**Hand-over after the customer visit: wire-free robotic lawn mower with edge trimmer**

The customer makes garden-tool components on its own moulding, casting and pressing lines, and buys in motors and electronics. It wants its own mower for walled, tree-lined gardens where owners refuse to bury a boundary wire and are tired of trimming edges by hand. Volume is 60,000 a year. Factory cost should stay near EUR 450. Processes and suppliers are open.

**Mowing**
- 1,200 m² within a ten-hour day
- At least 280 mm cut per pass; height set from the app, 35 to 80 mm
- No more than 10 mm left uncut beside a wall, on at least one side of the machine
- At least 0.6 m/s; 45 % slopes; lawn edges 35 mm high

**Size and mass**
- At most 750 long, 650 wide and 380 mm high, everything included
- At most 20 kg, so that one adult can carry it

**Must fit**
- Their battery pack: 32.4 V, 3 Ah, 144 x 62 x 42 mm, 0.7 kg, socket on the large face, 18 mm off centre. One charge must give 0.8 h of mowing.
- Their dock: 37.8 V, 3 A, through two sprung fingers that press down 223 mm above the ground, 130 mm either side of the centre line and 50 mm behind the nose.

**Loads**
- 500 N head-on against the nose
- 300 N rearwards on any one front ground contact
- 200 N on the stop control
- 200 N of packed grass against the height adjustment

**Surroundings**
It stays outdoors all season in sun and rain, and owners will hose the underside. It must pass IEC 60335-2-107, which covers blade access, stopping, and lifting by hand.

The designer's answer:

**What the garden asks of the drive**

We plan for 17.8 kg, or 175 N. A 45 % slope takes 72 N, and rolling through grass about a tenth of the load, 16 N. On wheels of 111 mm radius that is 88 N x 0.111 m / 2 = 4.9 N m each. A bought 60:1 planetary gearmotor gives 5.2 N m rated and 12 N m peak. At 60.5 rpm it drives the mower at 0.70 m/s.

Two driven rear wheels steer by their difference in speed, and two casters carry the nose. Four driven wheels would climb better, but two more gearmotors don't fit the cost aim. The battery and drives sit at the back, so we estimate two thirds of the weight on the driven axle. The slope alone then needs a grip of about 0.41 / (0.67 x 0.91) = 0.67, before weight shifts backwards. Wet grass may not give that, so the tyres have two staggered rows of lugs.

Each shaft runs in two 6001 bearings with centres 8 mm apart. With the whole mower on one wheel, 24 mm beyond the outer bearing, that bearing sees 175 x 32 / 8 = 700 N, against a static rating of about 2.4 kN.

**Two small discs, staggered**

One 280 mm disc at a tip speed of 27 m/s would turn at about 1,840 rpm and need 1.0 N m for 200 W. That means a large motor or a gearbox. Two discs with 175 mm tip circles run directly on 100 W motors, at 3,000 rpm and 0.32 N m.

Side by side, discs that don't touch leave a strip of grass between them. We set them 155 mm apart across the mower and 92 mm lengthwise. Their centres are then 180 mm apart, the tips clear each other by 5 mm, and the cut is 330 mm wide.

A guard closes round both discs and reaches 6 mm below the blades. Its front comb has 8 mm slots, which let grass stand up and keep fingers out. It rises with the discs, so its skirt reaches below the blades at every cutting height.

**One lift through a sealed floor**

Separate lifts would double the screws, motors and seals. Instead both cutting motors stand in one carrier that passes through the hull's floor. It slides 60 mm on two 10 mm rods, which gives cuts from 30 to 90 mm. The front rod floats in slots, so that the rods can't bind across their spacing.

A Tr8 x 2 screw holds its height without power. Besides 200 N of packed grass it moves the deck of about 2.5 kg, or 25 N, against up to 8 N of air pressure, and the guides rub. The motor's current limit therefore caps the force near 300 N. That takes about 0.25 N m at the screw, or 0.12 of the motor's 0.2 N m through the 62:30 gears.

An EPDM bellows closes the gap. Moving at 3.5 mm/s it pumps about 4.6 l/min, which leaves through a membrane vent facing down.

**Reaching the wall**

Trimmers on both sides would make the mower 706 mm wide, over the limit. One on the left gives 583 mm. Its line reaches to 7 mm inside the tips of the guard brush, the outermost feature.

A foot beside the mower could meet the running line. So the line guard, which carries the knife behind the head, also runs round the outside to the bumper's flank. Its skirt stands 2.6 mm outside the line and reaches 6 mm below it, with 8 mm slots in front like the deck's. It ends 1.5 mm inside the brush's tips, so the mower grows no wider.

The trimmer has no height axis, because a second lift costs too much for a narrow strip. Its line stays at 60 mm, the middle of the deck's range. Crosswise there is also a 25 mm gap between the line's circle and the nearest disc, which the next pass must cover.

**Finding the way and feeling a blow**

Satellite positioning suffers beside walls and under trees. A LiDAR on the roof sees all round, and a camera and a depth sensor watch the ground ahead. The dome tops out at 340 mm.

A floating outer shell would sense blows from every side, but it would also carry the dock contacts and the front sensors. So only the lower skirt moves, by 12 mm. From 0.3 m/s, the speed near known obstacles, stopping in that distance takes 3.75 m/s², or 67 N. At the end of travel two front posts take 500 N: 250 / (8.8 x 3) = 9.5 MPa on each slot's end.

When the nose is lifted, the caster stems drop 6 mm and Hall sensors report it. Lifting the tail alone leaves the casters loaded, so the tail needs a sensor that stops discs and trimmer too. Tilt can't tell: driving down a 45 % slope pitches the mower as far as lifting its rear axle by 414 x 0.41 = 170 mm. How to sense the rear wheels' load or the ground below, and where that sensor stays clean, has to be worked out. The stop button opens two switches in series, which cut motor power and brake all five drive, disc and trimmer motors.

**Materials and tools for 60,000 a year**

- **Most visible covers:** moulded ASA, for sun and rain.
- **Tub, upper chassis, carrier and guard:** moulded PP-GF30. PA6-GF30 is stronger, but it costs more and swells with moisture. We keep it for caster forks, blade discs and the trimmer's head, spool and spool cover.
- **Axle housings, disc hubs, motor plate and heat spreader:** die-cast A380, machined only at seats, bores and threads.
- **Blades:** blanked stainless 420, hardened, with both long edges ground.

Mouldings need draft, even walls and few slides. Arch trims and charging contacts each serve both sides from one tool, and a seventh blade trims the line.

**Bought units, battery and cables**

Motors, LiDAR, camera, bearings, seals and connectors are bought. The pack enters from below, behind the axle, onto a sealed plug. The plug is flatted and 18 mm off centre, so the pack goes in one way only. The pack holds 97 Wh, and we budget an average of 115 W.

Each wheel, disc and trimmer motor has an 8-core cable to the drive board. The disc motors' cables have slack for the lift, and the trimmer's parts at a sealed plug. Leads from the top have service loops, so that the top can stand beside the tub while still connected.

**Assembly and service**

1. Fit plugs, vent, drive units and boards to the tub.
2. Add carrier, lift bridge, bellows and motor plate, then the casters.
3. Build the top with LiDAR, computer and covers. Lower it onto a 4 mm sponge cord, squeezed by 30 %, and screw the rim.
4. Fit guard, battery, bumper, discs, wheels and trimmer.

Blades, battery, wheels and trimmer come off without opening the hull.

**Check against the brief**

- **Size:** met; about 680 x 583 x 340 mm, of 750 x 650 x 380 allowed.
- **Mass:** met by estimate, 17.8 of 20 kg.
- **Cut width and height:** met in size; 330 mm where 280 are asked, and 30 to 90 mm where 35 to 80 are. The lift has a motor and the computer has Wi-Fi and Bluetooth, but the app that sets the height is still to be written.
- **Uncut edge:** to be tested. By the sizes 7 mm stay uncut on the left side, with the brush touching the wall and the line at full length, but grass that the line guard's comb bends aside may add to them. After 3 mm of wear the 10 mm are used up, and the owner must draw line out by hand. The edge is cut at 60 mm whatever the lawn's height. Will the customer accept that and drawing line by hand, or pay for a height axis and automatic feed?
- **Speed:** met, 0.70 m/s against 0.6.
- **45 % slope:** not shown. The sum takes 4.9 of 5.2 N m, but its rolling resistance is a guess, and turns draw on the 12 N m peak. The motors' heat on a long climb and the grip on wet grass are to be tested.
- **35 mm edges:** missed if square. A 46 mm radius caster needs 4.1 times its load as push, about 237 N for the pair, while grip gives about 80 N. By the same sum it climbs about 19 mm; higher edges need a ramp. Larger casters would raise the hull's nose. Those for 35 mm, of 46 x 35 / 19 = 85 mm radius, stand 78 mm taller and would put its top at 250 mm, above the dock's fingers at 223 mm. Does the customer accept ramps? At the lowest cut the guard, 24 mm above the ground, would touch a 35 mm edge too, so the controller first raises the deck to a 50 mm cut. That puts the guard at 44 mm, level with the bumper's foot.
- **Run time:** 97 / 115 = 0.84 h, to be tested. Dense grass will shorten it.
- **1,200 m² a day:** at 0.4 m/s and 0.30 m net width, 0.8 h covers 346 m². With 1.2 h of charging the job takes about 6.4 h; to be tested.
- **500 N on the nose:** the slots hold; even all of it on one makes 19 MPa, against a yield strength of about 45 MPa for ASA. The posts and the whole skirt are to be tested. It senses straight ahead only, and the trimmer stands outside it. How to sense blows from the side and on the trimmer, perhaps by the wheel motors' current, has to be worked out. At the trimmer the fixed line guard keeps off a foot that comes against its skirt. But the skirt ends 54 mm above the ground, so toes fit under it and could be lifted into the running line. Before release the skirt must reach lower, or a bar must close the gap. How far a kick bends the guard is to be tested.
- **300 N on a caster:** to be tested. The 9.96 mm stem sees 300 x 66 / 97 = 204 MPa, which would leave soft 304 no margin. So it is made of cold-drawn wire, ordered with a yield strength of at least 350 MPa, 1.7 times as much.
- **200 N on the stop button:** ribs pass it to the chassis; the roof's bending is to be tested.
- **200 N on the lift:** to be tested. A limit at 200 N would leave nothing for the deck's weight and guide friction; the one at 300 N leaves 300 - 200 - 25 - 8 = 67 N for friction. Limit, guides, bridge and screw bearing are to be tested at 300 N.
- **Pack and dock:** met in nominal size, position and voltage, with thin margins. The contacts' tops lie at 223 mm and reach under the fingers, 130 mm out and 50 mm behind the nose. The hatch's wall leaves the pack about 0.3 mm across its 62 mm width, and the middle of a dock finger has about 4 mm lengthwise before it meets the fin. Both tolerances are to be tested.
- **Rain, hosing and sun:** to be tested.
- **IEC 60335-2-107:** missed until the tail has its sensor and toes are kept off the line; then to be tested, with the line guard.
- **EUR 450:** not costed; that needs quotes for the bought units and a costing of the made parts. Passive casters, one lift, one trimmer without a height axis, PP-GF30 and shared parts serve it.

**Before release**

The model that follows has no sensor for a lifted tail. That holds up its release, and so do the gap under the line guard and the customer's answers on ramps and edge.

design.py (build123d, millimetres) builds the pieces and their assembly, and ends with product, the parts list, where each made piece names the folder of its shop programs. Its other words: bodies: what moves as one, the first standing still; joins: how the copies of a body hold; joints: a tree, each at 0 in the pose drawn; stops: copies that meet at the end of a range; couples: gears, screws, belts and cables; followers: pushed along until they touch; rolls: how it runs on the floor; springs: their two ends; cables: drawn only; order: each copy with the way it comes from, and how far; show: about six seconds of the product at work; along: threaded on before the wire is fixed; yearly: how many are made in a year; spec: the ratings, loads, sizes and flows of such a product; drives: what moves each axis; unit: two parts of one bought reducer or screw. Part 1 of 4:

FILE: design.py
"""Wire-free robotic lawn mower with two blade discs and an edge trimmer. The drive axle lies at y = 0, the nose toward -y."""
import functools
import math

from build123d import *


WALL, HULL = 3, 4  # most mouldings; shell, tub, upper chassis and heat spreader
PILOT = {2.2: 1.7, 2.9: 2.3, 3.5: 2.75, 4.2: 3.3}  # cored holes for thread-forming screws
GATE_LAND = 2  # the straight edge on which the trim die shears a die casting's gate
ROOT_R, TIGHT_R = 0.8, 1.2  # inside radii at the roots of ribs and at narrow steps; where walls meet they are half a wall
SHUT_OFF = 3  # degrees that an edge leans on which a mould's halves meet
MAGNET_SEAT = 8.1  # for a glued 8 x 3 magnet

# ---- Shell
AXLE_Z = 111
SHELL = [  # stations from the nose round to the tail: waist, swell, shoulder, swell, brow, rim
    ((0, -519, 132), 0.3, (0, -513, 149), 0.3, (0, -505, 165), (0, -476, 179)),
    ((70, -519, 132), 0.3, (66, -513, 149), 0.3, (62, -505, 165), (60, -476, 179)),
    ((130, -519, 132), 0.3, (126, -513, 149), 0.3, (120, -505, 165), (116, -476, 179)),
    ((153, -519, 133), 0.3, (148, -513, 150), 0.3, (141, -505, 166), (127, -476, 179)),
    ((170, -504, 136), 0.4, (162, -498, 156), 0.4, (150, -489, 173), (134, -468, 182)),
    ((198, -481, 142), 0.8, (181, -473, 166), 0.8, (157, -460, 183), (144, -445, 189)),
    ((217, -451, 148), 1.5, (195, -439, 177), 1.5, (162, -412, 195), (153, -408, 196)),
    ((216, -415, 152), 1.5, (195, -398, 186), 1.5, (161, -383, 202), (154, -383, 203)),
    ((216, -330, 159), 1.5, (194, -320, 203), 2, (157, -315, 222), (151, -315, 223)),
    ((216, -240, 166), 2, (194, -240, 225), 2.5, (152, -235, 241), (146, -235, 242)),
    ((216, -170, 171), 4, (190, -175, 242), 2.5, (147, -170, 256), (141, -170, 257)),
    ((220, -127, 170), 7, (185, -130, 251), 2.5, (143, -130, 265), (138, -130, 266)),
    ((220, -115, 199), 1, (178, -95, 257), 2, (140, -95, 272), (135, -95, 273)),
    ((220, -72, 237), -4, (170, -55, 262), 2, (137, -55, 280), (132, -55, 281)),
    ((220, 0, 256), -6, (159, 0, 269), 2, (131, -5, 288), (126, -5, 289)),
    ((220, 71, 235), -11, (147, 55, 277), 2, (121, 41, 295), (116, 39, 296)),
    ((220, 118, 189), -12, (135, 93, 283), 3, (105, 74, 300), (101, 70, 301)),
    ((220, 137, 135), -7, (118, 117, 284), 3, (88, 98, 301), (85, 93, 302)),
    ((204, 143, 125), -2, (98, 129, 281), 2, (72, 112, 300), (70, 107, 301)),
    ((150, 144, 125), 2, (70, 132, 281), 2, (50, 117, 300), (49, 112, 301)),
    ((70, 144, 125), 4, (35, 132, 281), 2, (25, 117, 300), (25, 112, 301)),
    ((0, 144, 125), 4, (0, 132, 281), 2, (0, 117, 300), (0, 112, 301))]
HEM = [(-560, 129), (-445, 129), (-350, 141), (-250, 148), (-100, 153)]  # the shell's lower edge: y, z
HEM_DRAFT = 1  # the band under the waist stands upright
TAIL_Z = 116
SHELL_SCREWS = [(180, -410, 163), (196, -310, 173), (198, -150, 199), (183, 123, 163)]
ARCH_R, ARCH_FACE_R, ARCH_OUT_R = 120, 132, 138
ARCH_X, ARCH_PROUD, ARCH_LINER = 220.7, 5, 30
ARCH_FROM, ARCH_TO = 19, 179  # degrees up from straight ahead
ARCH_PEG_R, ARCH_PEGS, ARCH_PEG_DEPTH = 127.5, (44, 99, 154), 4.55
ARCH_HOLES = (6.8, 6.2, 6.8)  # the middle one locates the trim, the outer ones take up the mouldings' scatter

# ---- Bumper
SKIRT = [  # stations from the nose round to the wheel: foot, edge, crease, top
    ((0, -533), (0, -532), (0, -524, 97), (0, -513)),
    ((70, -533), (70, -532), (70, -524, 97), (70, -513)),
    ((135, -533), (135, -532), (133, -524, 97), (128, -513)),
    ((163, -533), (162, -532), (158, -524, 97), (150, -513)),
    ((181, -516), (180, -515), (174, -508, 97), (166, -500)),
    ((208, -490), (207, -489), (197, -482, 97), (189, -476)),
    ((227, -456), (226, -455), (217, -451, 97), (210, -447)),
    ((227, -420), (226, -420), (218, -420, 97), (211, -415)),
    ((226, -300), (225, -300), (218, -300, 96), (211, -300)),
    ((225, -200), (224, -200), (218, -200, 91), (211, -200)),
    ((224, -130), (223, -130), (218, -130, 86), (211, -130)),
    ((224, -60), (223, -60), (218, -60, 86), (211, -60)),
    ((200, -20), (199, -21), (195, -25, 86), (190, -32)),
    ((0, -20), (0, -21), (0, -25, 86), (0, -32))]
SKIRT_FOOT, SKIRT_EDGE, SKIRT_DECK = 44, 81, 125
SKIRT_GAP, BORDER_TOP = 1.5, 149
LIP_Z, LIP_X = 59, 163
TOOTH_PITCH, TEETH, DEEP_TEETH, TOOTH_W, TOOTH_GROOVE, FIN_DEPTH = 23.7, 13, 7, 8, 1.8, 22
FLUTES, FLUTE_W, FLUTE_H = 47, 5.8, 1.2
BUMP = 12  # travel: enough to stop from the 0.3 m/s at which it nears what it has seen
BUMPER_POSTS = [(62, -482), (184, -178)]
BUMP_SPRING_X, BUMP_SPRING_Y, BUMP_SPRING_L = 20, -470, 40
BUMP_MAGNET = (45, -438, 133)
HEEL_FIN, HEEL_Z = 2, 114  # this fin runs back to the magnet's boss, which under a blow bears on the tub's floor and keeps the skirt from twisting
OUTRIGGER_RIB, OUTRIGGER_BACK, OUTRIGGER_Z = (5.5, 3), -420, SKIRT_DECK + 2.5  # place and thickness of the front posts' ribs, which run on under the floor

# ---- Top cover: sizes on its slope
COVER_Z, COVER_SLOPE, FACET_SLOPE = 302, 8, 10.5
COVER_PLAN = [(105, -496, 6), (147, -421, 8), (115, 30, 110), (80, 92, 50), (36, 107, 80)]
CREASE_X, CREASE_SPREAD = 65, 0.068
COVER_BEND_Y, COVER_TAIL = 45, (125, -21)
COVER_SCREWS = [(73, 20), (76, -122), (76, -285), (78, -385)]
ROOF = -15  # the upper chassis under the cover
PLINTH_H = 3
PANEL_PLAN = [(46, -219, 6), (42, -141, 6)]
LENS_GATE = (0, -212)
SCREEN_W, SCREEN_L, SCREEN_Y = 61, 27, -191
GLASS_T, GLASS_LEDGE = 1, 2
KEYS, KEY_D, KEY_MAT = [(21 * k, -163) for k in (-1, 0, 1)], 9, (60, 18)
PANEL_BOARD, PANEL_SCREWS, PANEL_BOARD_TOP = (84, 68, -179), [(37, -150), (37, -208)], -7
STOP_W, STOP_L, STOP_Y, STOP_TOP = 96, 45, -251, 11.5
STOP_TRAVEL, STOP_FLOOR, STOP_SCREW_X, STOP_SPRING_X, STOP_SWITCH_X = 2, -9, 59, 33, 13
HATCH_PLAN = [(62, -423, 9), (49, -299, 2)]
HATCH_HOOKS, HOOK_CATCH = [(44, -325), (50, -395)], -11.2
RAIN_Y, RAIN_PIN_X = -112, 8
POD = [  # stations from the front round to the tail: foot, swell, top
    ((0, -130), 2, (0, -120)), ((40, -130), 2, (20, -120)), ((73, -128), 6, (40, -116)), ((75, -85), 8, (41, -75)), ((74, -36), 7, (44, -36)),
    ((69, 24), 4.5, (45, 20)), ((64, 70), 4, (42, 62)), ((52, 100), 3.5, (32, 86)), ((24, 106), 3, (15, 90)), ((0, 106), 3, (0, 90))]
POD_TOP, POD_WALL = 317, 2.5
POD_FRONT = [(-91, -1), (-75, 15), (-54, 25)]  # the louvre face: y, z
POD_RECESS = [(69, -90), (58, -73, 50), (40, -63, 12)]
LOUVRES, LOUVRE_PITCH, LOUVRE_W, LOUVRE_FOOT = 15, 7.2, 3.4, -86.5
BLIND_LOUVRES = [(57, -76.5), (63, -82.5)]  # the row ends in two shallow grooves on each side: x, upper end
POD_SCREWS = [(46, -48), (46, 34)]
LIDAR_Y, LIDAR_Z, LIDAR_H, DOME_R, BEZEL_R = -7, 280, 60, 31, 42.5
LIDAR_SCREWS = [(24, -18), (24, 18)]

# ---- Fascia
FASCIA_FOOT, FASCIA_TOP, FASCIA_BROW = 172, 221, 230
FASCIA_Y, FASCIA_LEAN = -472, 12
WINDOW_W, WINDOW_Z, WINDOW_H, WINDOW_R = 87, 180, 46, 1
WINDOW_SEAT, TAPE_T, TAPE_OPENING = 1.5, 0.5, (71, 30, 3)  # the seat takes tape and glass
LENS_Z, CAMERA_X, TOF_X, EMITTER_X = 207, -18, 9, 23
GRILLE_X, GRILLE_Z, GRILLE_HOLES, GRILLE_PITCH, GRILLE_D = 70, 205, (11, 7), (2.7, 3.6), 1.6
FASCIA_SCREWS = [(-64, -436), (0, -427), (64, -436)]
FIN_SCREWS = [(106, -458), (128, -424)]
CONTACT_T = 2
CONTACT_PLAN = [(112, -488, 1), (147, -490, 5), (150, -415, 1), (120, -418, 2), (99, -452, 2), (99, -468, 2), (112, -468, 1)]
CONTACT_LEAD = (116, -440)  # the wire is soldered in here
CAMERA_SCREWS, TOF_SCREWS = [(-8, -8), (8, 8)], [(-5, 0), (17, 0)]
BRACKET_Y, BRACKET_Z, BRACKET_SCREW = -456, 182, (30, -443)

# ---- Chassis
TUB_PLAN = [(148, -452, 22), (148, 114, 40)]
RIM_Z, FLOOR_Z, BELLY_Z, NOSE_Z = 160, 135, 58, 172
FLOOR_TOP, CORD_D, CORD_OUT = FLOOR_Z + HULL, 4, 3
CORD_GROOVE, TONGUE = 5, 2.2  # the sponge cord is squeezed by 30 %, with about 0.4 N a millimetre
RIM_SCREWS = [(30, -466), (95, -466), (162, -430), (162, -355), (162, -272), (162, -178), (162, -62), (162, 62), (146, 112), (55, 128)]
DOME = [  # the upper chassis, whose flank is the dark band: foot, knee, head
    ((0, -418), (0, -417, 200), (0, -413)), ((70, -418), (70, -417, 200), (68, -413)), ((128, -418), (128, -417, 200), (118, -413)),
    ((150.5, -414), (149.5, -413, 200), (128, -408)), ((150.5, -385), (149.5, -385, 206), (126, -385)), ((150.5, -315), (146, -315, 225), (122, -315)),
    ((150.5, -235), (141, -235, 243), (120, -235)), ((150.5, -130), (133, -130, 263), (118, -130)), ((150.5, -5), (120, -5, 280), (110, -5)),
    ((150.5, 60), (110, 42, 283), (100, 38)), ((144, 100), (90, 86, 284), (82, 78)), ((112, 116), (62, 103, 284), (56, 96)),
    ((60, 116), (30, 105, 284), (28, 98)), ((0, 116), (0, 105, 284), (0, 98))]
BAY_X, BAY_Y, BAY_L, BAY_TOP = 78, 65, 68, 110
BAY_SCREWS = [(BAY_X + 12, BAY_Y - 20), (BAY_X + 12, BAY_Y + 20)]
BAY_PLUG, PLUG_FLAT = (18, BAY_Y), 1  # off centre and flatted, so that plug and pack go in one way only
BATTERY, BATTERY_Z, BATTERY_PAD_X = (144, 62, 42), 62, 48  # five and four 18650 cells end to end; protection board and socket take the tenth place
CRADLE_T, CRADLE_H, CRADLE_PLAY = 2, 25, (0.6, 0.2)  # the battery hatch's wall round the pack
HATCH_X, HATCH_RIB_YS, HATCH_RIB_T, HATCH_RIB_H = BAY_X + 20, (-28, -13, 13, 28), 2.2, 5  # the battery hatch's half length, and the ribs under it
BOARD_T = 1.6
DRIVE_BOARD, DRIVE_BOARD_Z, DRIVE_BOARD_SCREWS = (180, 140, 24), 144, [(60, -40), (60, 42), (60, 86)]
MOTOR_SOCKETS = {name: (36 * k, -61) for k, name in enumerate(("right disc", "right wheel", "left disc", "left wheel", "trimmer"), -2)}
DRIVE_SOCKETS = {**MOTOR_SOCKETS, "lift": (-83, -1), "right bump": (-83, 17), "right drop": (-83, 29), "computer": (42, 63), "battery": (-42, 61), "charge": (-22, 62),
                 "home": (83, -4), "left bump": (83, 8), "left drop": (83, 20), "rain": (83, 32), "stop": (83, 44)}
COMPUTER_SOCKETS = {"power": (0, 34), "camera": (-20, -44), "depth": (20, -44), "speaker": (-32, 30), "panel": (0, -53), "lidar": (-22, 47), "antenna": (-22, -19.5)}
KEY_STEM = 5.3  # over the panel board, whose switches are 5.1 high
PANEL_SOCKET, HALL_SOCKET = (0, 27), (0, 2.5)
PLATFORM_Z, SPREADER, SPREADER_Z = 274, (120, 166), 275.5
SPREADER_SCREWS = [(54, -76), (54, 0), (54, 76)]
COMPUTER, COMPUTER_Z, COMPUTER_SCREWS = (82, 122), 268, [(36, -56), (36, 56)]
MODULE, MODULE_Y, THERMAL_PAD = (36, 50, 4), -10, 2  # the pad is squeezed to 1.5
LIDAR_GROMMET, LIDAR_WAY = (0, 49), 13  # the plug passes the spreader and this hole in the board
ROOF_BOSS, ROOF_BOSS_Z = (68, -170), 266
VENT, VENT_D = (-90, -135), 32  # it faces down, out of the rain
ANTENNA, ANTENNA_AT, ANTENNA_SCREWS = (10, 45, 0.8), (-88, -165, 251), (-18, 18)
LID_LANE_X, LID_FORKS = 104, (-370, -305, -215, -130)
NOSE_GROMMET = (86, -434)
HALL_BOARD, HALL_SCREW_X = (30, 14), 11.5

# ---- Drive wheels: z runs outward from the tyre's inner face
TYRE_X, TYRE_W, RIM_R, TREAD_R, LUGS = 171, 46, 92, 98, 18
FACE_R, FACE_Z, SPOKES, SPOKE_W, SPOKE_R = 87, 57, 6, 33, 68
CAP_R, CAP_Z, CAP_SEAT = 37.4, 59, 40
FACE_SCREW_R, HUB_FROM, HUB_TO, SHAFT_D, SHAFT_FLATS, WHEEL_PLAY = 78.5, 14, 36, 12, 8.5, 0.08
SHAFT_PLAY = 0.02  # in the 6001 bearings' bores, for the retaining compound
CORE_WALL = 2.6
HUB_HEX, HUB_FLANGE, TYRE_KEY = 18, (26, 3), (3, 1.8, 40)  # across flats; diameter, thickness; width, height, length
AXLE_X, AXLE_FLANGE, AXLE_SCREW_R, GEARBOX_D, GEARBOX_SCREW_R = 156, 4, 39, 52, 22

# ---- Casters
CASTER, CASTER_R, CASTER_W, TRAIL, DROP = (126, -435), 46, 36, 21, 6  # the axle lies above a 40 mm step
SOCKET_FROM, SOCKET_TO, CROWN_Z, STEM_TOP = 113, 143, 97, 155
SOCKET_WAIST, BUSH_SEAT = (SOCKET_FROM + SOCKET_TO) / 2, 11.98

# ---- Cutting deck: x runs from disc to disc, heights hold at the lowest cut
DECK_Y, DISC_DX, DISC_DY = -220, 77.5, 46
DISC_U, DECK_TURN = math.hypot(DISC_DX, DISC_DY), math.degrees(math.atan2(DISC_DY, DISC_DX))
CUT_Z, LIFT, LEAD = 30, 60, 2
DISC_R, BLADES, PIVOT_R, HUB_SCREW_R = 72, 3, 61.5, 15
BLADE_L, BLADE_W, BLADE_T, BLADE_EYE = 35, 18, 0.6, 9.5
GUARD_R, GUARD_WAIST_R, GUARD_FOOT, GUARD_Z = 94, 45, CUT_Z - 6, 49  # its skirt reaches 6 under the blades
GUARD_SLOT, GUARD_SLOT_TOP, GUARD_COMBS = 8, CUT_Z + 6, [range(-144, -71, 9), range(-144, -53, 9)]  # grass stands up through these, and a 12 mm finger doesn't pass: degrees round each disc
PLATE_R, PLATE_Z, CUTTER_FACE, FIN_Z, PLATE_RIM_R = 42, GUARD_Z + WALL, 56, 45, 35.5
GUARD_SCREW_U, GUARD_SCREW_V, PLATE_EDGE = 60, 56, 6
PLATE_BOSS, GUARD_HOLE = 7.4, 8.6  # the room takes up the scatter between casting and moulding
PLATE_SCREWS = [(u, v) for u in (-62, -20, 20, 62) for v in (-23, 23)]
GUARD_SCREWS = [(s * u, v) for s in (-1, 1) for u, v in ((DISC_U + GUARD_SCREW_V, 0), (GUARD_SCREW_U, -GUARD_SCREW_V), (GUARD_SCREW_U, GUARD_SCREW_V))]
CARRIER_R, CARRIER_Z, CARRIER_TOP, CUTTER_SCREW_R, DOWEL_D = 36, CUTTER_FACE + 2, 153, 18, 3
RING_R, RING_SCREW_R = 50, 57
ROD_V, ROD_FROM, ROD_TO, GUIDE_FROM, GUIDE_TO = 80, 84, 236, 100, 163
ROD_WELL_Z, ROD_FLOAT, GUIDE_WAIST = GUIDE_FROM - 1, 1, (GUIDE_FROM + GUIDE_TO) / 2  # the front rod floats in slots, and so finds the carrier's pitch
ROD_D, ROD_CHAMFER, YOKE_SCREW_V, NUT_SCREW_R = 10, 0.8, 46, 8
BRIDGE_Z, BRIDGE_POSTS = 224, [(30, 76), (30, -76), (-30, -76), (-72, 76)]
GEAR_MODULE, GEAR_TEETH, PINION_TEETH, GEAR_Z, GEAR_W, PINION_WAY = 1.5, 62, 30, 234, 7, 129
LIFT_MOTOR_SCREW_R, LIFT_SEAT, KEEPER_R = 11, 223, 12.2
HOME_MAGNET, HOME_MAGNET_T = (48, -42), 2

# ---- Trimmer
TRIMMER_BACK, TRIMMER_Y = 221, -205
TRIMMER_SIDES = [(95, 94, 136), (165, 74, 126), (230, 29, 112)]  # height, half axes of the plan
TRIMMER_CROWN = [(-344, 90), (-305, 158), (-232, 222), (-160, 226), (-141, 218), (-141, 180), (-139, 90)]  # y, z
BRUSH_AT, BRUSH_TILT, BRUSH_FROM, BRUSH_TO = (216, -250, 128), 15, -60, 28
BRUSH_IN, BRUSH_ROOT, BRUSH_R, BRUSH_T, BRISTLES = 64, 82, 137, 3.2, 34
TRIMMER_SCREWS = [(263, -304), (286, -268), (289, -194), (274, -160)]
BASE_PLAN = [(TRIMMER_BACK, -332, 5.5), (251, -330, 40), (291, -285, 60), (304, -225, 120), (287, -143, 6), (TRIMMER_BACK, -143, 5.5)]
ARM, ARM_SCREWS = (166, -251, -197), [(175, -237), (175, -211), (193, -237), (193, -211)]
ARM_RIBS = [(ARM[1] + 1.2, 203, 2.5), (ARM[2] - 1.2, 226, 3)]  # y, height of the root, thickness there
ARM_RIB_FOOT, ARM_RIB_REACH, ARM_RIB_R = 146, 62, 0.5
HEAD, WELL_Z, TRIMMER_SCREW_R = (268, -232), 92, 14
KNIFE_Y, KNIFE_Z = 80, 79
HEAD_R, HEAD_Z, HEAD_TOP, HEAD_SCREW_R, LINE_Z, LINE_R, RELEASE = 34, 56, 78, 28.5, CUT_Z + LIFT / 2, 78, 3  # the line cuts in the middle of the deck's range
HEAD_GATE_R = 9
LINE_GUARD_R, LINE_GUARD_FOOT, LINE_GUARD_TURN, LINE_COMB = LINE_R + 5.5, LINE_Z - 6, -26, range(-105, 6, 10)  # the skirt runs half a turn, from the bumper's flank to the knife's wall, and ends 1.5 inside the brush's tips
SPOOL_NOSE, SPOOL_FLOOR, SKID_Z = HEAD_Z - 4, HEAD_Z - 2, HEAD_Z - 6  # the skid lies above the bumper's foot and a 40 mm step
TRIMMER_SOCKET = (128, -280)


# ---------------------------------------------------------------- Shapes that many pieces share
def lean(degrees):
    return math.tan(math.radians(degrees))


def polar(r, degrees):
    return r * math.cos(math.radians(degrees)), r * math.sin(math.radians(degrees))


def around(r, count, first=0):
    return [polar(r, first + 360 * k / count) for k in range(count)]


def pairs(points):
    """The points on the left side and their twins on the right; a half outline becomes a whole one."""
    return [*points, *[(-p[0], *p[1:]) for p in points[::-1]]]


def oblong(w, l, r=0, x=0, y=0):
    return [(x + a * w / 2, y + b * l / 2, r) for a, b in ((1, -1), (1, 1), (-1, 1), (-1, -1))]


def outline(corners, z, grow=0):
    """A closed outline at height z through corners (x, y, radius), counter-clockwise, moved outward by grow."""
    points, turns = [Vector(c[0], c[1], z) for c in corners], []
    for k, p in enumerate(points):
        a, b = (p - points[k - 1]).normalized(), (points[(k + 1) % len(points)] - p).normalized()
        p += Vector(a.Y + b.Y, -a.X - b.X, 0) * (grow / (1 + a.dot(b)))
        r = corners[k][2] if len(corners[k]) > 2 else 0
        if r:
            r, half = max(r + math.copysign(1, a.cross(b).Z) * grow, 0.2), math.acos(a.dot(b)) / 2
            turns.append((p - a * r * math.tan(half), p + (b - a).normalized() * (r / math.cos(half) - r), p + b * r * math.tan(half)))
        else:
            turns.append((p,))
    edges = []
    for turn, following in zip(turns, turns[1:] + turns[:1]):
        edges += [Edge.make_three_point_arc(*turn)] if len(turn) > 1 else []
        edges += [Edge.make_line(turn[-1], following[0])] if (turn[-1] - following[0]).length > 1e-5 else []
    return Wire(edges)


def prism(corners, z0, z1, draft=0, grow=0):
    """The outline at z0, carried to z1; it narrows on the way by the draft."""
    if not draft:
        return Solid.extrude(Face(outline(corners, z0, grow)), (0, 0, z1 - z0))
    return Solid.make_loft([outline(corners, z0, grow), outline(corners, z1, grow - abs(z1 - z0) * lean(draft))], ruled=True)


def peg(at, d, z0, z1, draft=0):
    """A round of diameter d at z0, carried to z1; it narrows on the way by the draft."""
    plane, h = Plane((at[0], at[1], z0), x_dir=(1, 0, 0), z_dir=(0, 0, z1 - z0)), abs(z1 - z0)
    return Solid.make_cone(d / 2, d / 2 - h * lean(draft), h, plane) if draft else Solid.make_cylinder(d / 2, h, plane)


def pilot(at, screw, z0, z1):
    """The cored hole for a thread-forming screw that enters at z0, with its lead-in."""
    return peg(at, PILOT[screw], z0, z1, 0.55).fuse(peg(at, PILOT[screw] + 0.8, z0, z0 + math.copysign(0.8, z1 - z0), 30))


def boss(at, screw, z0, z1):
    """A screw boss with its mouth at z0, that widens toward the wall at z1."""
    return peg(at, 2 * screw + 0.2, z0, z1, -0.7).cut(pilot(at, screw, z0, z1))


def rib(a, b, t, z0, z1, draft=0.6):
    """A rib from a to b, t thick at its root z0."""
    run, h = Vector(b[0] - a[0], b[1] - a[1]), abs(z1 - z0)
    root, taper = Plane((a[0], a[1], z0), x_dir=run, z_dir=run.cross(Vector(0, 0, z1 - z0))).offset(-t / 2), h * lean(draft)
    return Solid.make_wedge(run.length, h, t, taper, taper, run.length - taper, t - taper, root)


def gusset(a, b, t, z0, z1):
    """A rib that stands to z1 at a, and runs out toward b."""
    way = Vector(b[0] - a[0], b[1] - a[1]).normalized()
    side, tip = Vector(way.Y, -way.X) / 2, t - 2 * abs(z1 - z0) * lean(0.6)
    ends = [(Vector(*a, z0), Vector(*b, z0), t), (Vector(*a, z1), Vector(*a, z1) + way * 3, tip)]
    return Solid.make_loft([Wire.make_polygon([p + side * w, q + side * w, q - side * w, p - side * w]) for p, q, w in ends], ruled=True)


def strap(a, b, w):
    """The corners of a strap from a to b, w wide and round at b."""
    way = Vector(b[0] - a[0], b[1] - a[1]).normalized() * (w / 2)
    return [(a[0] + way.Y, a[1] - way.X), (b[0] + way.X + way.Y, b[1] + way.Y - way.X, w / 2), (b[0] + way.X - way.Y, b[1] + way.Y + way.X, w / 2), (a[0] - way.Y, a[1] + way.X)]


def frame(corners, z0, z1, inner, outer, draft=0):
    """A wall along an outline, between two distances from it."""
    return prism(corners, z0, z1, draft, outer).cut(prism(corners, z0, z1, -draft, inner))


def across(profile, x0=-400, x1=400, grow=0):
    """A side view (y, z) carried across the mower."""
    return Plane.YZ * prism(profile, x0, x1, 0, grow)


def turned(*profile):
    """A half section (r, z) turned about z."""
    return Solid.revolve(Face(Wire.make_polygon([(r, 0, z) for r, z in profile])), 360, Axis.Z)


def track(r):
    """The racetrack round both cutting motors."""
    return oblong(2 * (DISC_U + r), 2 * r, r)


def common(shapes, *others):
    """What of the shape, or of the list of shapes, lies within all the others."""
    shapes = shapes if isinstance(shapes, list) else shapes.solids()
    for other in others:
        shapes = [s for shape in shapes for s in shape.intersect(other).solids()]
    return shapes[0] if len(shapes) == 1 else shapes


def inside_edges(shape, where=lambda at: True, kink=30):
    """The inside edges at which a shape's faces turn by more than so many degrees; where picks among them by their middles."""
    faces, found = {}, []
    for face in shape.faces():
        for edge in face.edges():
            if edge in faces and faces[edge].normal_at(at := edge @ 0.5).cross(face.normal_at(at)).dot(edge % 0.5) > math.sin(math.radians(kink)) and where(at):
                found.append(edge)
            faces[edge] = face
    return found


def twins(*shapes):
    return [*shapes, *[s.mirror(Plane.YZ) for s in shapes]]


def fair(points):
    spans = len(points) - 3
    return Edge.make_bspline(points, [0] * 3 + list(range(spans + 1)) + [spans] * 3, 3)


def rail(half):
    """A fair closed curve, steered by the stations of its left half."""
    return Wire([fair(half), fair([Vector(-p.X, p.Y, p.Z) for p in half[::-1]])])


def runs(half):
    """The way that a rail runs at each station."""
    return [Vector(1, 0, 0), *((b - a).normalized() for a, b in zip(half, half[2:])), Vector(-1, 0, 0)]


def spread(half, out, up=0):
    """The rail moved outward in plan, and up."""
    return [p + Vector(t.Y, -t.X, 0).normalized() * out + Vector(0, 0, up) for p, t in zip(half, runs(half))]


def level(half, z, draft):
    """The rail carried up or down to height z; it is wider below by the draft."""
    return [Vector(p.X, p.Y, z) + Vector(t.Y, -t.X, 0).normalized() * ((p.Z - z) * lean(draft)) for p, t in zip(half, runs(half))]


def swell(low, high, rises):
    """The rail midway between two others, standing out from their chord."""
    mid = [(a + b) / 2 for a, b in zip(low, high)]
    return [m + t.cross(b - a).normalized() * r for m, t, a, b, r in zip(mid, runs(mid), low, high, rises)]


def inset(rails, depth):
    """The rails of the surface that lies so far inside."""
    out = []
    for k, half in enumerate(rails):
        faces = [[t.cross(rails[i + 1][j] - rails[i][j]).normalized() for i in (max(k - 1, 0), min(k, len(rails) - 2))] for j, t in enumerate(runs(half))]
        out.append([p - (a + b) * (depth / (1 + a.dot(b))) for p, (a, b) in zip(half, faces)])
    return out


def skin(*bands, ends=True):
    """A solid lofted band by band: two rails give a ruled band, three a curved one."""
    faces = [f for band in bands for f in Shell.make_loft([rail(r) for r in band], ruled=len(band) == 2).faces()]
    return Solid(Shell(faces + ([Face(rail(bands[0][0])), Face(rail(bands[-1][-1]))] if ends else [])))


COVER = Location((0, 0, COVER_Z), (COVER_SLOPE, 0, 0))
DECK = Location((0, DECK_Y, 0), (0, 0, DECK_TURN))
BRUSH = Location(BRUSH_AT, (BRUSH_TILT, 0, 0))
FASCIA = Location((0, FASCIA_Y, FASCIA_FOOT), (90 + FASCIA_LEAN, 0, 0))  # z points out of the front wall
WINDOW = FASCIA * Pos(0, (WINDOW_Z + WINDOW_H / 2 - FASCIA_FOOT) / polar(1, FASCIA_LEAN)[0] - 0.15, -WINDOW_SEAT)
SIDES = [Location((0, 0, AXLE_Z), (0, way * 90, 0)) for way in (-1, 1)]  # right and left: z runs out along the axle
DISCS = [(-DISC_U, 0), (DISC_U, 0)]
RODS = [(0, -ROD_V), (0, ROD_V)]
RING_SCREWS = [(u, v * RING_SCREW_R) for u in (-75, 0, 75) for v in (-1, 1)] + pairs([(DISC_U + x, y) for x, y in (polar(RING_SCREW_R, a) for a in (-45, 45))])
PINION = polar(GEAR_MODULE * (GEAR_TEETH + PINION_TEETH) / 2, PINION_WAY)
HALL_PLACES = [*[Location((x, BUMP_MAGNET[1] + 13, FLOOR_Z + 10)) for x in (-BUMP_MAGNET[0], BUMP_MAGNET[0])],  # bump, wheel drop, deck home; a bump or a drop changes the field by 2.5 mT or more
               *[Location((x, CASTER[1] + 20, STEM_TOP + 2)) for x in (-CASTER[0], CASTER[0])],
               DECK * Location((HOME_MAGNET[0], HOME_MAGNET[1] - 15, CARRIER_TOP - 3), (0, 0, 180))]


# ---------------------------------------------------------------- Shell, arch trims and bumper
def shell_bands(depth):
    waist, shoulder, brow, rim = ([Vector(s[k]) for s in SHELL] for k in (0, 2, 4, 5))
    rails = inset([level(waist, 95, HEM_DRAFT), waist, swell(waist, shoulder, [s[1] for s in SHELL]), shoulder, swell(shoulder, brow, [s[3] for s in SHELL]), brow, rim], depth)
    return [[level(rails[1], 95, HEM_DRAFT), rails[1]], rails[1:4], rails[3:6], [rails[5], spread(rim, 0.1 * depth, -depth)]]


@functools.cache
def shell_room(depth):
    """All that lies inside the shell, and up through its opening."""
    bands = shell_bands(depth)
    lip = spread(bands[-1][-1], -3)
    return skin(*bands, [bands[-1][-1], lip], [lip, level(lip, 330, SHUT_OFF + 1)])


def shell_hem(rise=0):
    """All that lies under the shell's edge: wheel arches, and the notch for the trimmer's arm."""
    low = across([(HEM[0][0] - 100, 0), (300, 0), (300, TAIL_Z + rise), (0, TAIL_Z + rise), *[(y, z + rise) for y, z in HEM[::-1]], (HEM[0][0] - 100, HEM[0][1] + rise)])
    notch = across([(ARM[1] - 6 - rise, 100), (ARM[2] + 6 + rise, 100), (ARM[2] + 2 + rise, RIM_Z - 1 + rise), (ARM[1] - 2 - rise, RIM_Z - 1 + rise)], ARM[0], 400)
    return low.fuse(notch, *[side * peg((0, 0), 2 * (ARCH_R + 2.5 + rise), 165, 400) for side in SIDES])


def arch_pegs(x0, x1):
    return [Solid.make_cylinder(d / 2, x1 - x0, Plane((x0, -y, AXLE_Z + z), z_dir=(1, 0, 0))) for d, (y, z) in zip(ARCH_HOLES, (polar(ARCH_PEG_R, a) for a in ARCH_PEGS))]


def eased(low, high, leg):
    """A ruled band and the curved one above it, with a round of so long a leg in their crease."""
    (foot, crease), (_, middle, head) = low, high
    a = [c + (f - c).normalized() * leg for c, f in zip(crease, foot)]
    b = [c + (4 * m - 3 * c - h).normalized() * leg for c, m, h in zip(crease, middle, head)]
    return [[foot, a], [a, [(p + 2 * c + q) / 4 for p, c, q in zip(a, crease, b)], b], [b, middle, head]]


def make_shell():
    outer, inner = shell_bands(0), shell_bands(HULL)
    inner[:2] = eased(*inner[:2], HULL / 2)
    with BuildPart() as p:
        add(skin(*outer, [outer[-1][-1], inner[-1][-1]], *inner, [inner[0][0], outer[0][0]], ends=False))
        add(shell_hem(), mode=Mode.SUBTRACT)
        add(twins(*arch_pegs(ARCH_X - 6, ARCH_X + 3)), mode=Mode.SUBTRACT)
        add(common([boss(at, 4.2, at[2], at[2] + 45) for at in pairs(SHELL_SCREWS)], shell_room(HULL / 2)))
        fillet(inside_edges(p.part, lambda at: at.Z > RIM_Z and min(math.dist((abs(at.X), at.Y), s[:2]) for s in SHELL_SCREWS) > 3), ROOT_R)
    return p.part


def make_arch_trim():
    """Symmetric about x, so that it serves both sides; z runs outward from the shell."""
    span, middle = ARCH_TO - ARCH_FROM, (ARCH_TO + ARCH_FROM) / 2
    pegs = [polar(ARCH_PEG_R, a - middle) for a in ARCH_PEGS]
    with BuildPart() as p:
        with BuildSketch(Plane.XZ.rotated((0, 0, -span / 2))):
            Polygon((ARCH_R + 0.35, -ARCH_LINER), (ARCH_R + 1.9, -ARCH_LINER), (ARCH_R + 2.3, 2.6), (ARCH_FACE_R - 0.6, 2.6), (ARCH_OUT_R - 3.5, 0), (ARCH_OUT_R, 0),
                    (ARCH_OUT_R, 1), (ARCH_FACE_R, ARCH_PROUD), (ARCH_R + 1, ARCH_PROUD), (ARCH_R, ARCH_PROUD - 1), align=None)
        revolve(axis=Axis.Z, revolution_arc=span)
        fillet(inside_edges(p.part), 1)
        add([boss(at, 2.9, -ARCH_PEG_DEPTH, 3.4) for at in pegs])
        add([pilot(at, 2.9, -ARCH_PEG_DEPTH, 3.4) for at in pegs], mode=Mode.SUBTRACT)
    return p.part


def skirt_rails(depth=0):
    edge, crease, top = [Vector(*s[1], SKIRT_EDGE) for s in SKIRT], [Vector(s[2]) for s in SKIRT], [Vector(*s[3], SKIRT_DECK) for s in SKIRT]
    rails = inset([[Vector(*s[0], SKIRT_FOOT - 10) for s in SKIRT], edge, crease, top], depth)
    return [level(rails[0], SKIRT_FOOT - 10, 0), *rails[1:3], level(rails[3], SKIRT_DECK - depth, 10)]


def skirt_body(depth, upstand=False):
    """The bumper as a solid, with the borders that carry the arch trims on."""
    rails = skirt_rails(depth)
    rails += [level(rails[-1], RIM_Z, 1)] * upstand
    border = prism([(194, -145), (209, -145), (ARCH_X + 1.4, -135), (ARCH_X + 1.4, -70), (194, -70)], SKIRT_FOOT - 10, BORDER_TOP - depth, 0.6, -depth)
    return skin(*zip(rails, rails[1:])).fuse(*twins(border))


def upstand_room(grow=0):
    """All that lies over the bumper's flange, inside its upstand."""
    foot = spread(skirt_rails()[-1], grow - 4)
    return skin([foot, level(foot, RIM_Z + 5, -SHUT_OFF)])


def skirt_hem(rise=0):
    """All that lies under and behind the bumper's edge."""
    back, foot = ARCH_R + 1 + rise, SKIRT_FOOT + rise
    wheel = across([(-back, AXLE_Z), *[(-y, AXLE_Z + z) for y, z in (polar(back, -a) for a in range(6, 42, 6))], (-60, 0), (50, 0), (50, 200), (-back - (200 - AXLE_Z) * lean(SHUT_OFF), 200)])
    line = prism(oblong(60, 2 * (LINE_R - 7 + rise) + BUMP, x=TRIMMER_BACK, y=HEAD[1] - BUMP / 2), LINE_Z + RELEASE + 3 + rise, 10, -SHUT_OFF)  # the trimmer's line passes here
    return prism(oblong(700, 800, y=-300), 0, foot).fuse(prism(oblong(2 * (LIP_X + rise), 120, y=-530), LIP_Z + rise, 10, -SHUT_OFF), line), wheel


def flutes():
    foot, edge, crease = (fair(r) for r in skirt_rails()[:3])
    out = []
    for k in range(FLUTES // 2 + 1):
        at = edge.position_at(k * TOOTH_PITCH / 3, position_mode=PositionMode.LENGTH)
        way = edge.tangent_at(k * TOOTH_PITCH / 3, position_mode=PositionMode.LENGTH)
        normal, rise = Vector(way.Y, -way.X), min(0.9, 0.18 * (FLUTES // 2 + 1 - k))
        rows = [(foot.closest_points(at)[0], FLUTE_W), (at, FLUTE_W - 1), (at + (crease.closest_points(at)[0] - at) * rise, FLUTE_W - 1.4)]
        flute = Solid.make_loft([Wire.make_polygon([c + way * (a * w / 2) + normal * b for a, b in ((-1, -1), (1, -1), (1, FLUTE_H), (-1, FLUTE_H))]) for c, w in rows], ruled=True)
        out += twins(flute) if k else [flute]
    return out


def fin(x, rows):
    """A lengthwise plate through rows (z, front, back), that thickens upward by its draft."""
    halves = [0.9 + (z - SKIRT_FOOT) * lean(0.55) for z, _, _ in rows]
    return Solid.make_loft([outline([(x - t, front), (x + t, front), (x + t, back), (x - t, back)], z) for (z, front, back), t in zip(rows, halves)], ruled=True)


def comb():
    """The teeth under the bumper's lip; the middle ones run back as fins."""
    foot, teeth = fair(skirt_rails()[0]), []
    for k in range(TEETH // 2 + 1):
        x, y, _ = foot.closest_points((k * TOOTH_PITCH, SKIRT[0][0][1], LIP_Z))[0]
        if k > DEEP_TEETH // 2:
            tooth = [prism(oblong(TOOTH_W, 3.6, x=x, y=y + 1.5), LIP_Z + 0.2, SKIRT_FOOT, 1).cut(prism(oblong(TOOTH_GROOVE, 2, x=x, y=y - 0.3), LIP_Z, SKIRT_FOOT - 1, -1))]
        else:
            fronts = [(SKIRT_FOOT, 0.2), (LIP_Z + 0.2, -0.2), (LIP_Z + 0.4, 1.8), (SKIRT_EDGE, 2.4), (SKIRT[0][2][2], 10.5), (SKIRT_DECK - 2, 20.5)]
            tooth = [fin(x, [(z, y + front, y + FIN_DEPTH + z / 50) for z, front in fronts])]
            if k == HEEL_FIN:
                inner, back = y + FIN_DEPTH - 1, BUMP_MAGNET[1] - 4.3
                heel = tooth[0].fuse(fin(x, [(SKIRT_EDGE, inner, inner + 1), (HEEL_Z + 1, inner, back), (SKIRT_DECK - 2, inner, back)]))
                tooth = [heel.fillet(8, inside_edges(heel, lambda at: at.Y > inner))]
        teeth += twins(*tooth) if k else tooth
    return teeth


def make_bumper():
    (fx, fy), (rx, ry) = BUMPER_POSTS
    opening = pairs([(fx + 16, BUMP_SPRING_Y, 5), (fx + 26, -498, 8), (146, -498, 20), (197, -444, 20), (197, ry - 27, 3), (rx - 11, ry - 23, 5), (rx - 11, ry + 12, 5), (201, ry + 22, 5),
                     (201, ry + 49, 3), (TYRE_X + TYRE_W + 0.4, ry + 52), (TYRE_X + TYRE_W + 0.4, 0)])
    lip, wheel = skirt_hem()
    magnets = pairs([BUMP_MAGNET[:2]])
    with BuildPart() as p:
        add(skirt_body(0, upstand=True))
        add([skirt_body(WALL), upstand_room()], mode=Mode.SUBTRACT)
        add([lip, wheel, across([*[(y, z - SKIRT_GAP) for y, z in HEM], (HEM[-1][0], 200), (HEM[0][0], 200)])], mode=Mode.SUBTRACT)
        add(across([(-140, BORDER_TOP), (HEM[-1][0], BORDER_TOP), (HEM[-1][0], RIM_Z), (-142, RIM_Z)]), mode=Mode.SUBTRACT)  # it slides under the arch trims
        # the inner flange with its slots, of which the front ones end the travel, the way for the trimmer's arm, spring tongues and magnet arms
        add([prism(opening, SKIRT_DECK - 6, SKIRT_DECK + 1), prism(oblong(60, ARM[2] - ARM[1] + 4 + BUMP, x=210, y=(ARM[1] + ARM[2] - BUMP) / 2), SKIRT_DECK + 1.2, 170, -SHUT_OFF),
             *[prism(oblong(9.4, 9.2 + way, 4.6, s * x, y - way / 2), SKIRT_DECK - 5, SKIRT_DECK + 1) for (x, y), way in zip(BUMPER_POSTS, (BUMP, BUMP + 1)) for s in (-1, 1)]], mode=Mode.SUBTRACT)
        # radii inside: at the flange, behind the skirt's edge, and in the borders
        fillet(inside_edges(p.part, lambda at: at.Y < -150 and round(at.Z, 1) in (SKIRT_DECK - WALL, SKIRT_DECK)), WALL / 2)
        fillet(inside_edges(p.part, lambda at: at.Y < -150 and abs(at.Z - SKIRT_EDGE) < WALL, kink=20), WALL)
        fillet(inside_edges(p.part, lambda at: at.Y > -139 and at.Z > SKIRT_EDGE + 20), WALL / 2)
        add([*[prism(oblong(6, BUMP_SPRING_L + 12, 1, x, BUMP_SPRING_Y + BUMP_SPRING_L / 2 + 4), SKIRT_DECK, SKIRT_DECK - WALL) for x in (-BUMP_SPRING_X, BUMP_SPRING_X)],
             *[prism([(x - 7, BUMP_SPRING_Y - 1), (x + 7, BUMP_SPRING_Y - 1), (x + 7, y + 7, 6), (x - 7, y + 7, 6)], SKIRT_DECK, SKIRT_DECK - WALL).fuse(peg((x, y), 12.5, SKIRT_DECK, BUMP_MAGNET[2], 1), peg((x, y), 12.5, SKIRT_DECK - WALL, HEEL_Z, 1))
               .cut(peg((x, y), MAGNET_SEAT, BUMP_MAGNET[2], BUMP_MAGNET[2] - 3), peg((x, y), 8, HEEL_Z, BUMP_MAGNET[2] - 5, 1)) for x, y in magnets]])
        add(comb())
        fillet(inside_edges(p.part, lambda at: at.Z > LIP_Z + 1 and at.Y < -500 and abs(at.X) < 80), ROOT_R)
        add([flute.cut(lip) for flute in flutes()])
    return p.part


# ---------------------------------------------------------------- Top cover and what it carries
@functools.cache
def cover_body(depth):
    """All that lies so far under the cover's top: a flat middle, two facets, and a tail that curves down."""
    def swept(start, way):
        ty, tz = COVER_TAIL
        a, b, c, d, e, f = (Vector(start(y), y, z - depth) - way for y, z in ((-530, 0), (COVER_BEND_Y, 0), ((COVER_BEND_Y + ty) / 2, 0), (ty, tz), (ty, -250), (-530, -250)))
        return Solid.extrude(Face(Wire([Edge.make_line(a, b), Edge.make_bezier(b, c, d), Edge.make_line(d, e), Edge.make_line(e, f), Edge.make_line(f, a)])), way * 2)
    facet = swept(lambda y: CREASE_X - CREASE_SPREAD * y, Vector(1, 0, -lean(FACET_SLOPE)) * 350)
    return common(swept(lambda y: 0, Vector(200, 0, 0)), *twins(facet))


def plinth(depth):
    return Solid.make_loft([outline(pairs([(58, -301, 4), (53, -128, 12)]), -1 - depth), outline(pairs([(52, -287, 3), (46, -137, 7)]), PLINTH_H - depth)], ruled=True)


def make_top_cover():
    collar = oblong(PANEL_BOARD[0] + 9, PANEL_BOARD[1] + 10, 7, y=PANEL_BOARD[2])
    with BuildPart() as p:
        add(common(prism(pairs(COVER_PLAN), -60, 10), cover_body(0)))
        add(plinth(0))
        add([cover_body(WALL), plinth(WALL)], mode=Mode.SUBTRACT)
        # under it: hatch seat, collar round the panel board, ribs and bosses
        add([prism(pairs(HATCH_PLAN), -1.5, -5.5, 2, 2.5), prism(collar, 1, ROOF + 3, 1).cut(prism(collar, 1, ROOF + 3, -1, -2.3))])
        add([rib((x, a), (x, b), 1.8, -2, -8) for x, a, b in pairs([(70, -460, -300), (80, -278, -140)])] + [rib((-70, -445), (70, -445), 1.8, -2, -8)])
        add(common([boss(at, 3.5, ROOF, 3) for at in pairs(COVER_SCREWS)] + [boss((x, STOP_Y), 2.9, STOP_FLOOR, 3) for x in (-STOP_SCREW_X, STOP_SCREW_X)], cover_body(WALL / 2)))
        add([boss(at, 2.2, PANEL_BOARD_TOP, 0.5) for at in pairs(PANEL_SCREWS)])
        add([pilot((x, STOP_Y), 2.9, STOP_FLOOR, -1.2) for x in (-STOP_SCREW_X, STOP_SCREW_X)], mode=Mode.SUBTRACT)
        add([prism(pairs(PANEL_PLAN), PLINTH_H - 1.5, 5, -2, 0.2), prism(pairs(HATCH_PLAN), -3, 5, -2, 0.4)], mode=Mode.SUBTRACT)
        add(peg(LENS_GATE, 4, PLINTH_H - 1.5, PLINTH_H - 2.1, 15), mode=Mode.SUBTRACT)  # it clears the lens's gate
        with BuildSketch(Plane.XY.offset(6)):
            with Locations((0, STOP_Y)):
                RectangleRounded(STOP_W + 0.8, STOP_L + 0.8, 7.4)
            with Locations((0, SCREEN_Y)):
                Rectangle(SCREEN_W + 2, SCREEN_L + 2)
            with Locations(KEYS[1]):
                RectangleRounded(KEY_MAT[0] + 0.6, KEY_MAT[1] + 0.6, 4.3)
            with Locations((0, RAIN_Y)):
                SlotOverall(25.2, 9.2)
            with Locations((0, -2)):
                RectangleRounded(74, 146, 5)  # under the pod
            with Locations(*pairs(POD_SCREWS)):
                Circle(1.7)
            with Locations(*pairs([(x - 2, y) for x, y in HATCH_HOOKS])):
                Rectangle(7, 12)
        extrude(amount=-14, mode=Mode.SUBTRACT)
        add(twins(*[rib((x + 2.5, y - 5.5), (x + 2.5, y + 5.5), 2, -5.5, HOOK_CATCH + 0.1) for x, y in HATCH_HOOKS]))  # the hatch's hooks catch under these
    return p.part


def make_hatch_panel():
    with BuildPart() as p:
        add(prism(pairs(HATCH_PLAN), -3, -0.5))
        chamfer(p.edges().group_by(Axis.Z)[-1], 0.5)
        for x, y in HATCH_HOOKS:  # snap hooks
            with BuildSketch(Plane.XZ.offset(-y - 5)):
                Polygon((x, -3), (x + 0.2, HOOK_CATCH - 3), (x + 1.2, HOOK_CATCH - 3), (x + 2.3, HOOK_CATCH - 0.6), (x + 2.3, HOOK_CATCH), (x + 1.4, HOOK_CATCH), (x + 1.4, -3), align=None)
            mirror(extrude(amount=10), Plane.YZ)
    return p.part


def make_panel_lens():
    """The dark panel round the three keys; the display's glass is bonded on a ledge in it."""
    low = PLINTH_H - 1.5
    with BuildPart() as p:
        add(prism(pairs(PANEL_PLAN), low, low + 2))
        chamfer(p.edges().group_by(Axis.Z)[-1], 0.5)
        screen = oblong(SCREEN_W, SCREEN_L, y=SCREEN_Y)
        add([prism(screen, low + 2 - GLASS_T, 5, 0, 0.15), prism(screen, 0, 5, 0, -GLASS_LEDGE), *[peg(at, KEY_D + 0.5, 0, 5) for at in KEYS]], mode=Mode.SUBTRACT)
    return p.part

def make_key_mat():
    """Bonded under the panel along its rim; each key's stem stands just over a switch."""
    top = PLINTH_H - 1.5
    with BuildPart() as p:
        add(prism(oblong(*KEY_MAT, 4, *KEYS[1]), top - 0.8, top))
        for at in KEYS:
            add(Location(at) * turned((0, PANEL_BOARD_TOP + KEY_STEM), (2, PANEL_BOARD_TOP + KEY_STEM), (2.2, top - 0.4), (KEY_D / 2, top - 0.4), (KEY_D / 2 - 0.1, top + 2.1), (KEY_D / 2 - 0.5, top + 2.5), (0, top + 2.5)))
    return p.part


def make_stop_button():
    cap, inner = oblong(STOP_W, STOP_L, 7), STOP_TOP - 2
    with BuildPart() as p:
        add(Solid.make_loft([outline(cap, 0), outline(cap, STOP_TOP - 5, -0.3), outline(cap, STOP_TOP - 1, -3), outline(cap, STOP_TOP, -4.5)], ruled=True))
        add(prism(oblong(STOP_W - 20, STOP_L + 5, 2), -2, 0))  # flange under the plinth
        add(prism(cap, -2, 0))
        add(Solid.make_loft([outline(cap, -2, -2), outline(cap, STOP_TOP - 5.6, -2.3), outline(cap, inner, -5)], ruled=True), mode=Mode.SUBTRACT)
        fillet(inside_edges(p.part, lambda at: at.Z > 1), 1)
        for x in (-1, 1):  # guide pins, and posts that stand 0.3 clear of the switches
            add([peg((x * STOP_SPRING_X, 0), 3.5, inner, STOP_FLOOR + 0.5, 0.55), peg((x * STOP_SWITCH_X, 0), 2.6, inner, STOP_FLOOR + 11.3, 1)])
        add([rib((-25, y), (25, y), 1.2, inner, inner - 4) for y in (-9, 9)])
        fillet(inside_edges(p.part, lambda at: at.Z > 1 and abs(at.Y) > 5), 0.5)
    return p.part


def make_stop_base():
    """Guides the stop button, and carries its springs and switches."""
    with BuildPart() as p:
        with BuildSketch(Plane.XY.offset(STOP_FLOOR)):
            RectangleRounded(STOP_W + 4, STOP_L + 5, 8)
            SlotCenterToCenter(2 * STOP_SCREW_X, 10)
            with Locations((-STOP_SCREW_X, 0), (STOP_SCREW_X, 0)):
                Circle(1.7, mode=Mode.SUBTRACT)
        extrude(amount=-2.5)
        for x in (-1, 1):
            add(peg((x * STOP_SPRING_X, 0), 7.6, STOP_FLOOR, STOP_FLOOR + 12, 1))
            add(peg((x * STOP_SPRING_X, 0), 3.8, STOP_FLOOR + 12, STOP_FLOOR - 2.5, 0.55), mode=Mode.SUBTRACT)
            add(prism(oblong(16.6, 9.6, 1, x * STOP_SWITCH_X), STOP_FLOOR, STOP_FLOOR + 3, 2).cut(prism(oblong(12.95, 5.95, 0, x * STOP_SWITCH_X), STOP_FLOOR, 0)))
            add(rib((-35, x * (STOP_L / 2 + 0.5)), (35, x * (STOP_L / 2 + 0.5)), 1.8, STOP_FLOOR, -2 - STOP_TRAVEL))  # the button bottoms here
            add(rib((-35, x * (STOP_L / 2 + 0.5)), (35, x * (STOP_L / 2 + 0.5)), 1.8, STOP_FLOOR - 2.5, ROOF + 0.2))  # a blow goes on into the chassis
    return p.part


def make_rain_holder():
    pins = [(-RAIN_PIN_X, 0), (RAIN_PIN_X, 0)]
    with BuildPart() as p:
        with BuildSketch():
            SlotOverall(30, 12)
        extrude(amount=1.2)
        with BuildSketch():
            SlotOverall(25, 9)
        extrude(amount=-WALL)
        add([prism(oblong(7, 6, 1), -WALL, -0.5, 2), *[peg(at, 2.95, -4, 2) for at in pins]], mode=Mode.SUBTRACT)
    return p.part


RAIN_PIN = [(0, -9), (1.2, -9), (1.5, -8.5), (1.5, 0), (3.2, 0), (3.2, 0.8), (2.6, 1.6), (1.4, 2.1), (0, 2.2)]


def make_rain_pin():
    with BuildPart() as p:
        add(turned(*RAIN_PIN))
    return p.part


def on_cover(x, y, z):
    """A point of the mower in the cover's sizes."""
    return (COVER.inverse() * Location((x, y, z))).position


def pod_body(depth):
    foot, top = [Vector(*s[0], -4 - 14 * (s[0][1] > 60) * (s[0][1] - 60) / 46) for s in POD], [on_cover(*s[2], POD_TOP) for s in POD]
    rails = inset([foot, swell(foot, top, [s[1] for s in POD]), top], depth)
    lid = [on_cover(p.X, (COVER * Location(p)).position.Y, POD_TOP - depth) for p in rails[2]]
    return skin([level(rails[0], -30, 3), rails[0]], [rails[0], rails[1], lid])


def pod_front(depth):
    """All that lies behind the louvre face."""
    a, b, c = (Vector(-100, y + 0.7 * depth, z - 0.7 * depth) for y, z in POD_FRONT)
    corners = [c, Vector(-100, c.Y + 20, 40), Vector(-100, 150, 40), Vector(-100, 150, -40), Vector(-100, a.Y - 20, -40), a]
    return Solid.extrude(Face(Wire([Edge.make_bezier(a, 2 * b - (a + c) / 2, c), *[Edge.make_line(u, v) for u, v in zip(corners, corners[1:])]])), (200, 0, 0))


def louvre(x, back):
    return Solid.extrude_taper(Face(outline(oblong(LOUVRE_W + 0.6, back - LOUVRE_FOOT + 1, 1.7, x, (back + LOUVRE_FOOT) / 2), 30)), (0, 0, -32), 1)


def louvres():
    slots = [louvre(x, -66 - 8 * (abs(x) / 50) ** 3) for x in ((k - LOUVRES // 2) * LOUVRE_PITCH for k in range(LOUVRES))]
    return slots + [louvre(*at).cut(pod_front(1.7)) for at in pairs(BLIND_LOUVRES)]


def lidar_seat(grow=0):
    """The cone that the bezel sits in, from the pod's top."""
    return turned((0, -6), (BEZEL_R - 4.5 + grow, -6), (BEZEL_R - 3 + grow, 0), (BEZEL_R - 2.5 + grow, 2), (0, 2))


def make_pod():
    with BuildPart() as p:
        add(common(pod_body(0), pod_front(0)))
        add(prism(pairs(POD_RECESS), 3.5, 30).cut(pod_front(1)), mode=Mode.SUBTRACT)
        add(common(pod_body(POD_WALL), pod_front(3.4)), mode=Mode.SUBTRACT)
        add(common([boss(at, 2.9, 0, 30) for at in pairs(POD_SCREWS)], pod_body(POD_WALL / 2)))
        add(cover_body(0), mode=Mode.SUBTRACT)
        add([*louvres(), COVER.inverse() * Location((0, LIDAR_Y, POD_TOP)) * lidar_seat(0.1)], mode=Mode.SUBTRACT)
    return p.part


def make_lidar_bezel():
    with BuildPart() as p:
        add(turned((DOME_R + 2.6, -2.5), (BEZEL_R - 3.65, -2.5), (BEZEL_R - 3, 0), (BEZEL_R, 0), (BEZEL_R - 0.3, 1), (BEZEL_R - 2.5, 1.3), (DOME_R + 5, -0.2), (DOME_R + 2.7, -1.4)))
    return p.part


# ---------------------------------------------------------------- Fascia, fins and charging contacts
def fascia_body(depth):
    """A tray that leans forward, with a facet and a wing on each side."""
    rows = []
    for z, end, corner, wing in ((FASCIA_FOOT + depth, 122, (128, -467), 147), (FASCIA_TOP + 12, 101, (132, -469), 148.5)):
        front = FASCIA_Y - (z - FASCIA_FOOT) * lean(FASCIA_LEAN)
        rows.append(outline(pairs([(end, front), corner, (wing, -416), (wing, -380)]), z, -depth))
    return Solid.make_loft(rows, ruled=True)


def fascia_top(drop=0):
    """All that lies above the tray's edge."""
    return prism(oblong(400, 200, y=-450), FASCIA_TOP - drop, 260).cut(prism(oblong(182 - 2 * drop, 60, y=-490), FASCIA_TOP - 1, FASCIA_BROW - drop, 3))


def fascia_back():
    """All that lies behind the tray's wings."""
    return prism(pairs([(112, -420), (200, -413), (200, -300)]), FASCIA_FOOT - 1, 260, -SHUT_OFF)


def fascia_openings():
    """Window seat, lens holes and the grilles' holes, all drawn out toward the front."""
    def ahead(corners, back=-468, draft=-0.6):
        return Location((0, 0, 0), (90, 0, 0)) * prism(corners, -back, 500, draft)
    seat = common(ahead(oblong(WINDOW_W + 0.2, WINDOW_H, WINDOW_R, y=WINDOW_Z + WINDOW_H / 2)), FASCIA * prism(oblong(200, 200), -WINDOW_SEAT, 30))
    lenses = [ahead(oblong(d, d, d / 2, x, LENS_Z), draft=0) for x, d in ((CAMERA_X, 21), (TOF_X, 11), (EMITTER_X, 6))]
    grille = [Solid.make_cylinder(GRILLE_D / 2, 28, Plane((x + at.position.X, FASCIA_Y, GRILLE_Z + at.position.Y), z_dir=(0, -1, 0))) for x in (-GRILLE_X, GRILLE_X) for at in GridLocations(*GRILLE_PITCH, *GRILLE_HOLES).local_locations]
    return [seat, *lenses, *grille]


def make_fascia():
    floor = FASCIA_FOOT + WALL
    with BuildPart() as p:
        add(fascia_body(0))
        add([fascia_body(WALL), fascia_top(), fascia_back()], mode=Mode.SUBTRACT)
        fillet(inside_edges(p.part, lambda at: at.Z < FASCIA_TOP - 1), WALL / 2)
        add(fascia_openings(), mode=Mode.SUBTRACT)
        # inside
        for at in pairs(FIN_SCREWS):
            add(peg(at, 6.6, FASCIA_TOP, floor - 1, -1.5))
            add([pilot(at, 2.9, FASCIA_TOP, FASCIA_TOP - 10), peg(at, 5.2, FASCIA_FOOT, FASCIA_TOP - 12, 1.2)], mode=Mode.SUBTRACT)
        add([boss(at, 2.9, BRACKET_Z, floor) for at in pairs([BRACKET_SCREW])])
        add([pilot(at, 2.9, BRACKET_Z, FASCIA_FOOT + 1.2) for at in pairs([BRACKET_SCREW])], mode=Mode.SUBTRACT)
        add([*[peg(at, 4.6, 170, 176) for at in FASCIA_SCREWS], *[peg(at, 18, 170, 176) for at in pairs([NOSE_GROMMET])]], mode=Mode.SUBTRACT)
    return p.part


def make_window_tape():
    """Acrylic foam that sticks on both sides: it holds and seals the glass, and lets the fascia grow under it."""
    with BuildPart() as p:
        with BuildSketch():
            RectangleRounded(WINDOW_W, WINDOW_H, WINDOW_R)
            RectangleRounded(*TAPE_OPENING, mode=Mode.SUBTRACT)
        extrude(amount=TAPE_T)
    return p.part


def make_left_fin():
    """The dark cap over the contact, with a lip toward the grille."""
    top = FASCIA_TOP + CONTACT_T
    with BuildPart() as p:
        add(prism([(93, -485, 1), (111, -485, 1), (113, -478, 2), (136, -480, 3), (141, -417, 1), (112, -418, 3), (93, -450, 5)], top, top + 2.5, 20))
        add(prism([(93, -485, 1), (111, -485, 1), (111, -470, 1), (93, -470, 1)], top, FASCIA_TOP, 1))
        add([peg(at, 3.3, top - 1, top + 3) for at in FIN_SCREWS], mode=Mode.SUBTRACT)
    return p.part


def make_right_fin():
    with BuildPart() as p:
        add(make_left_fin().mirror(Plane.YZ))
    return p.part


def make_charging_contact():
    """Flat, so that it serves both sides."""
    with BuildPart() as p:
        add(prism(CONTACT_PLAN, 0, CONTACT_T))
        add([peg(at, 3.3, 0, CONTACT_T) for at in FIN_SCREWS] + [peg(CONTACT_LEAD, 2.4, 0, CONTACT_T)], mode=Mode.SUBTRACT)
    return p.part
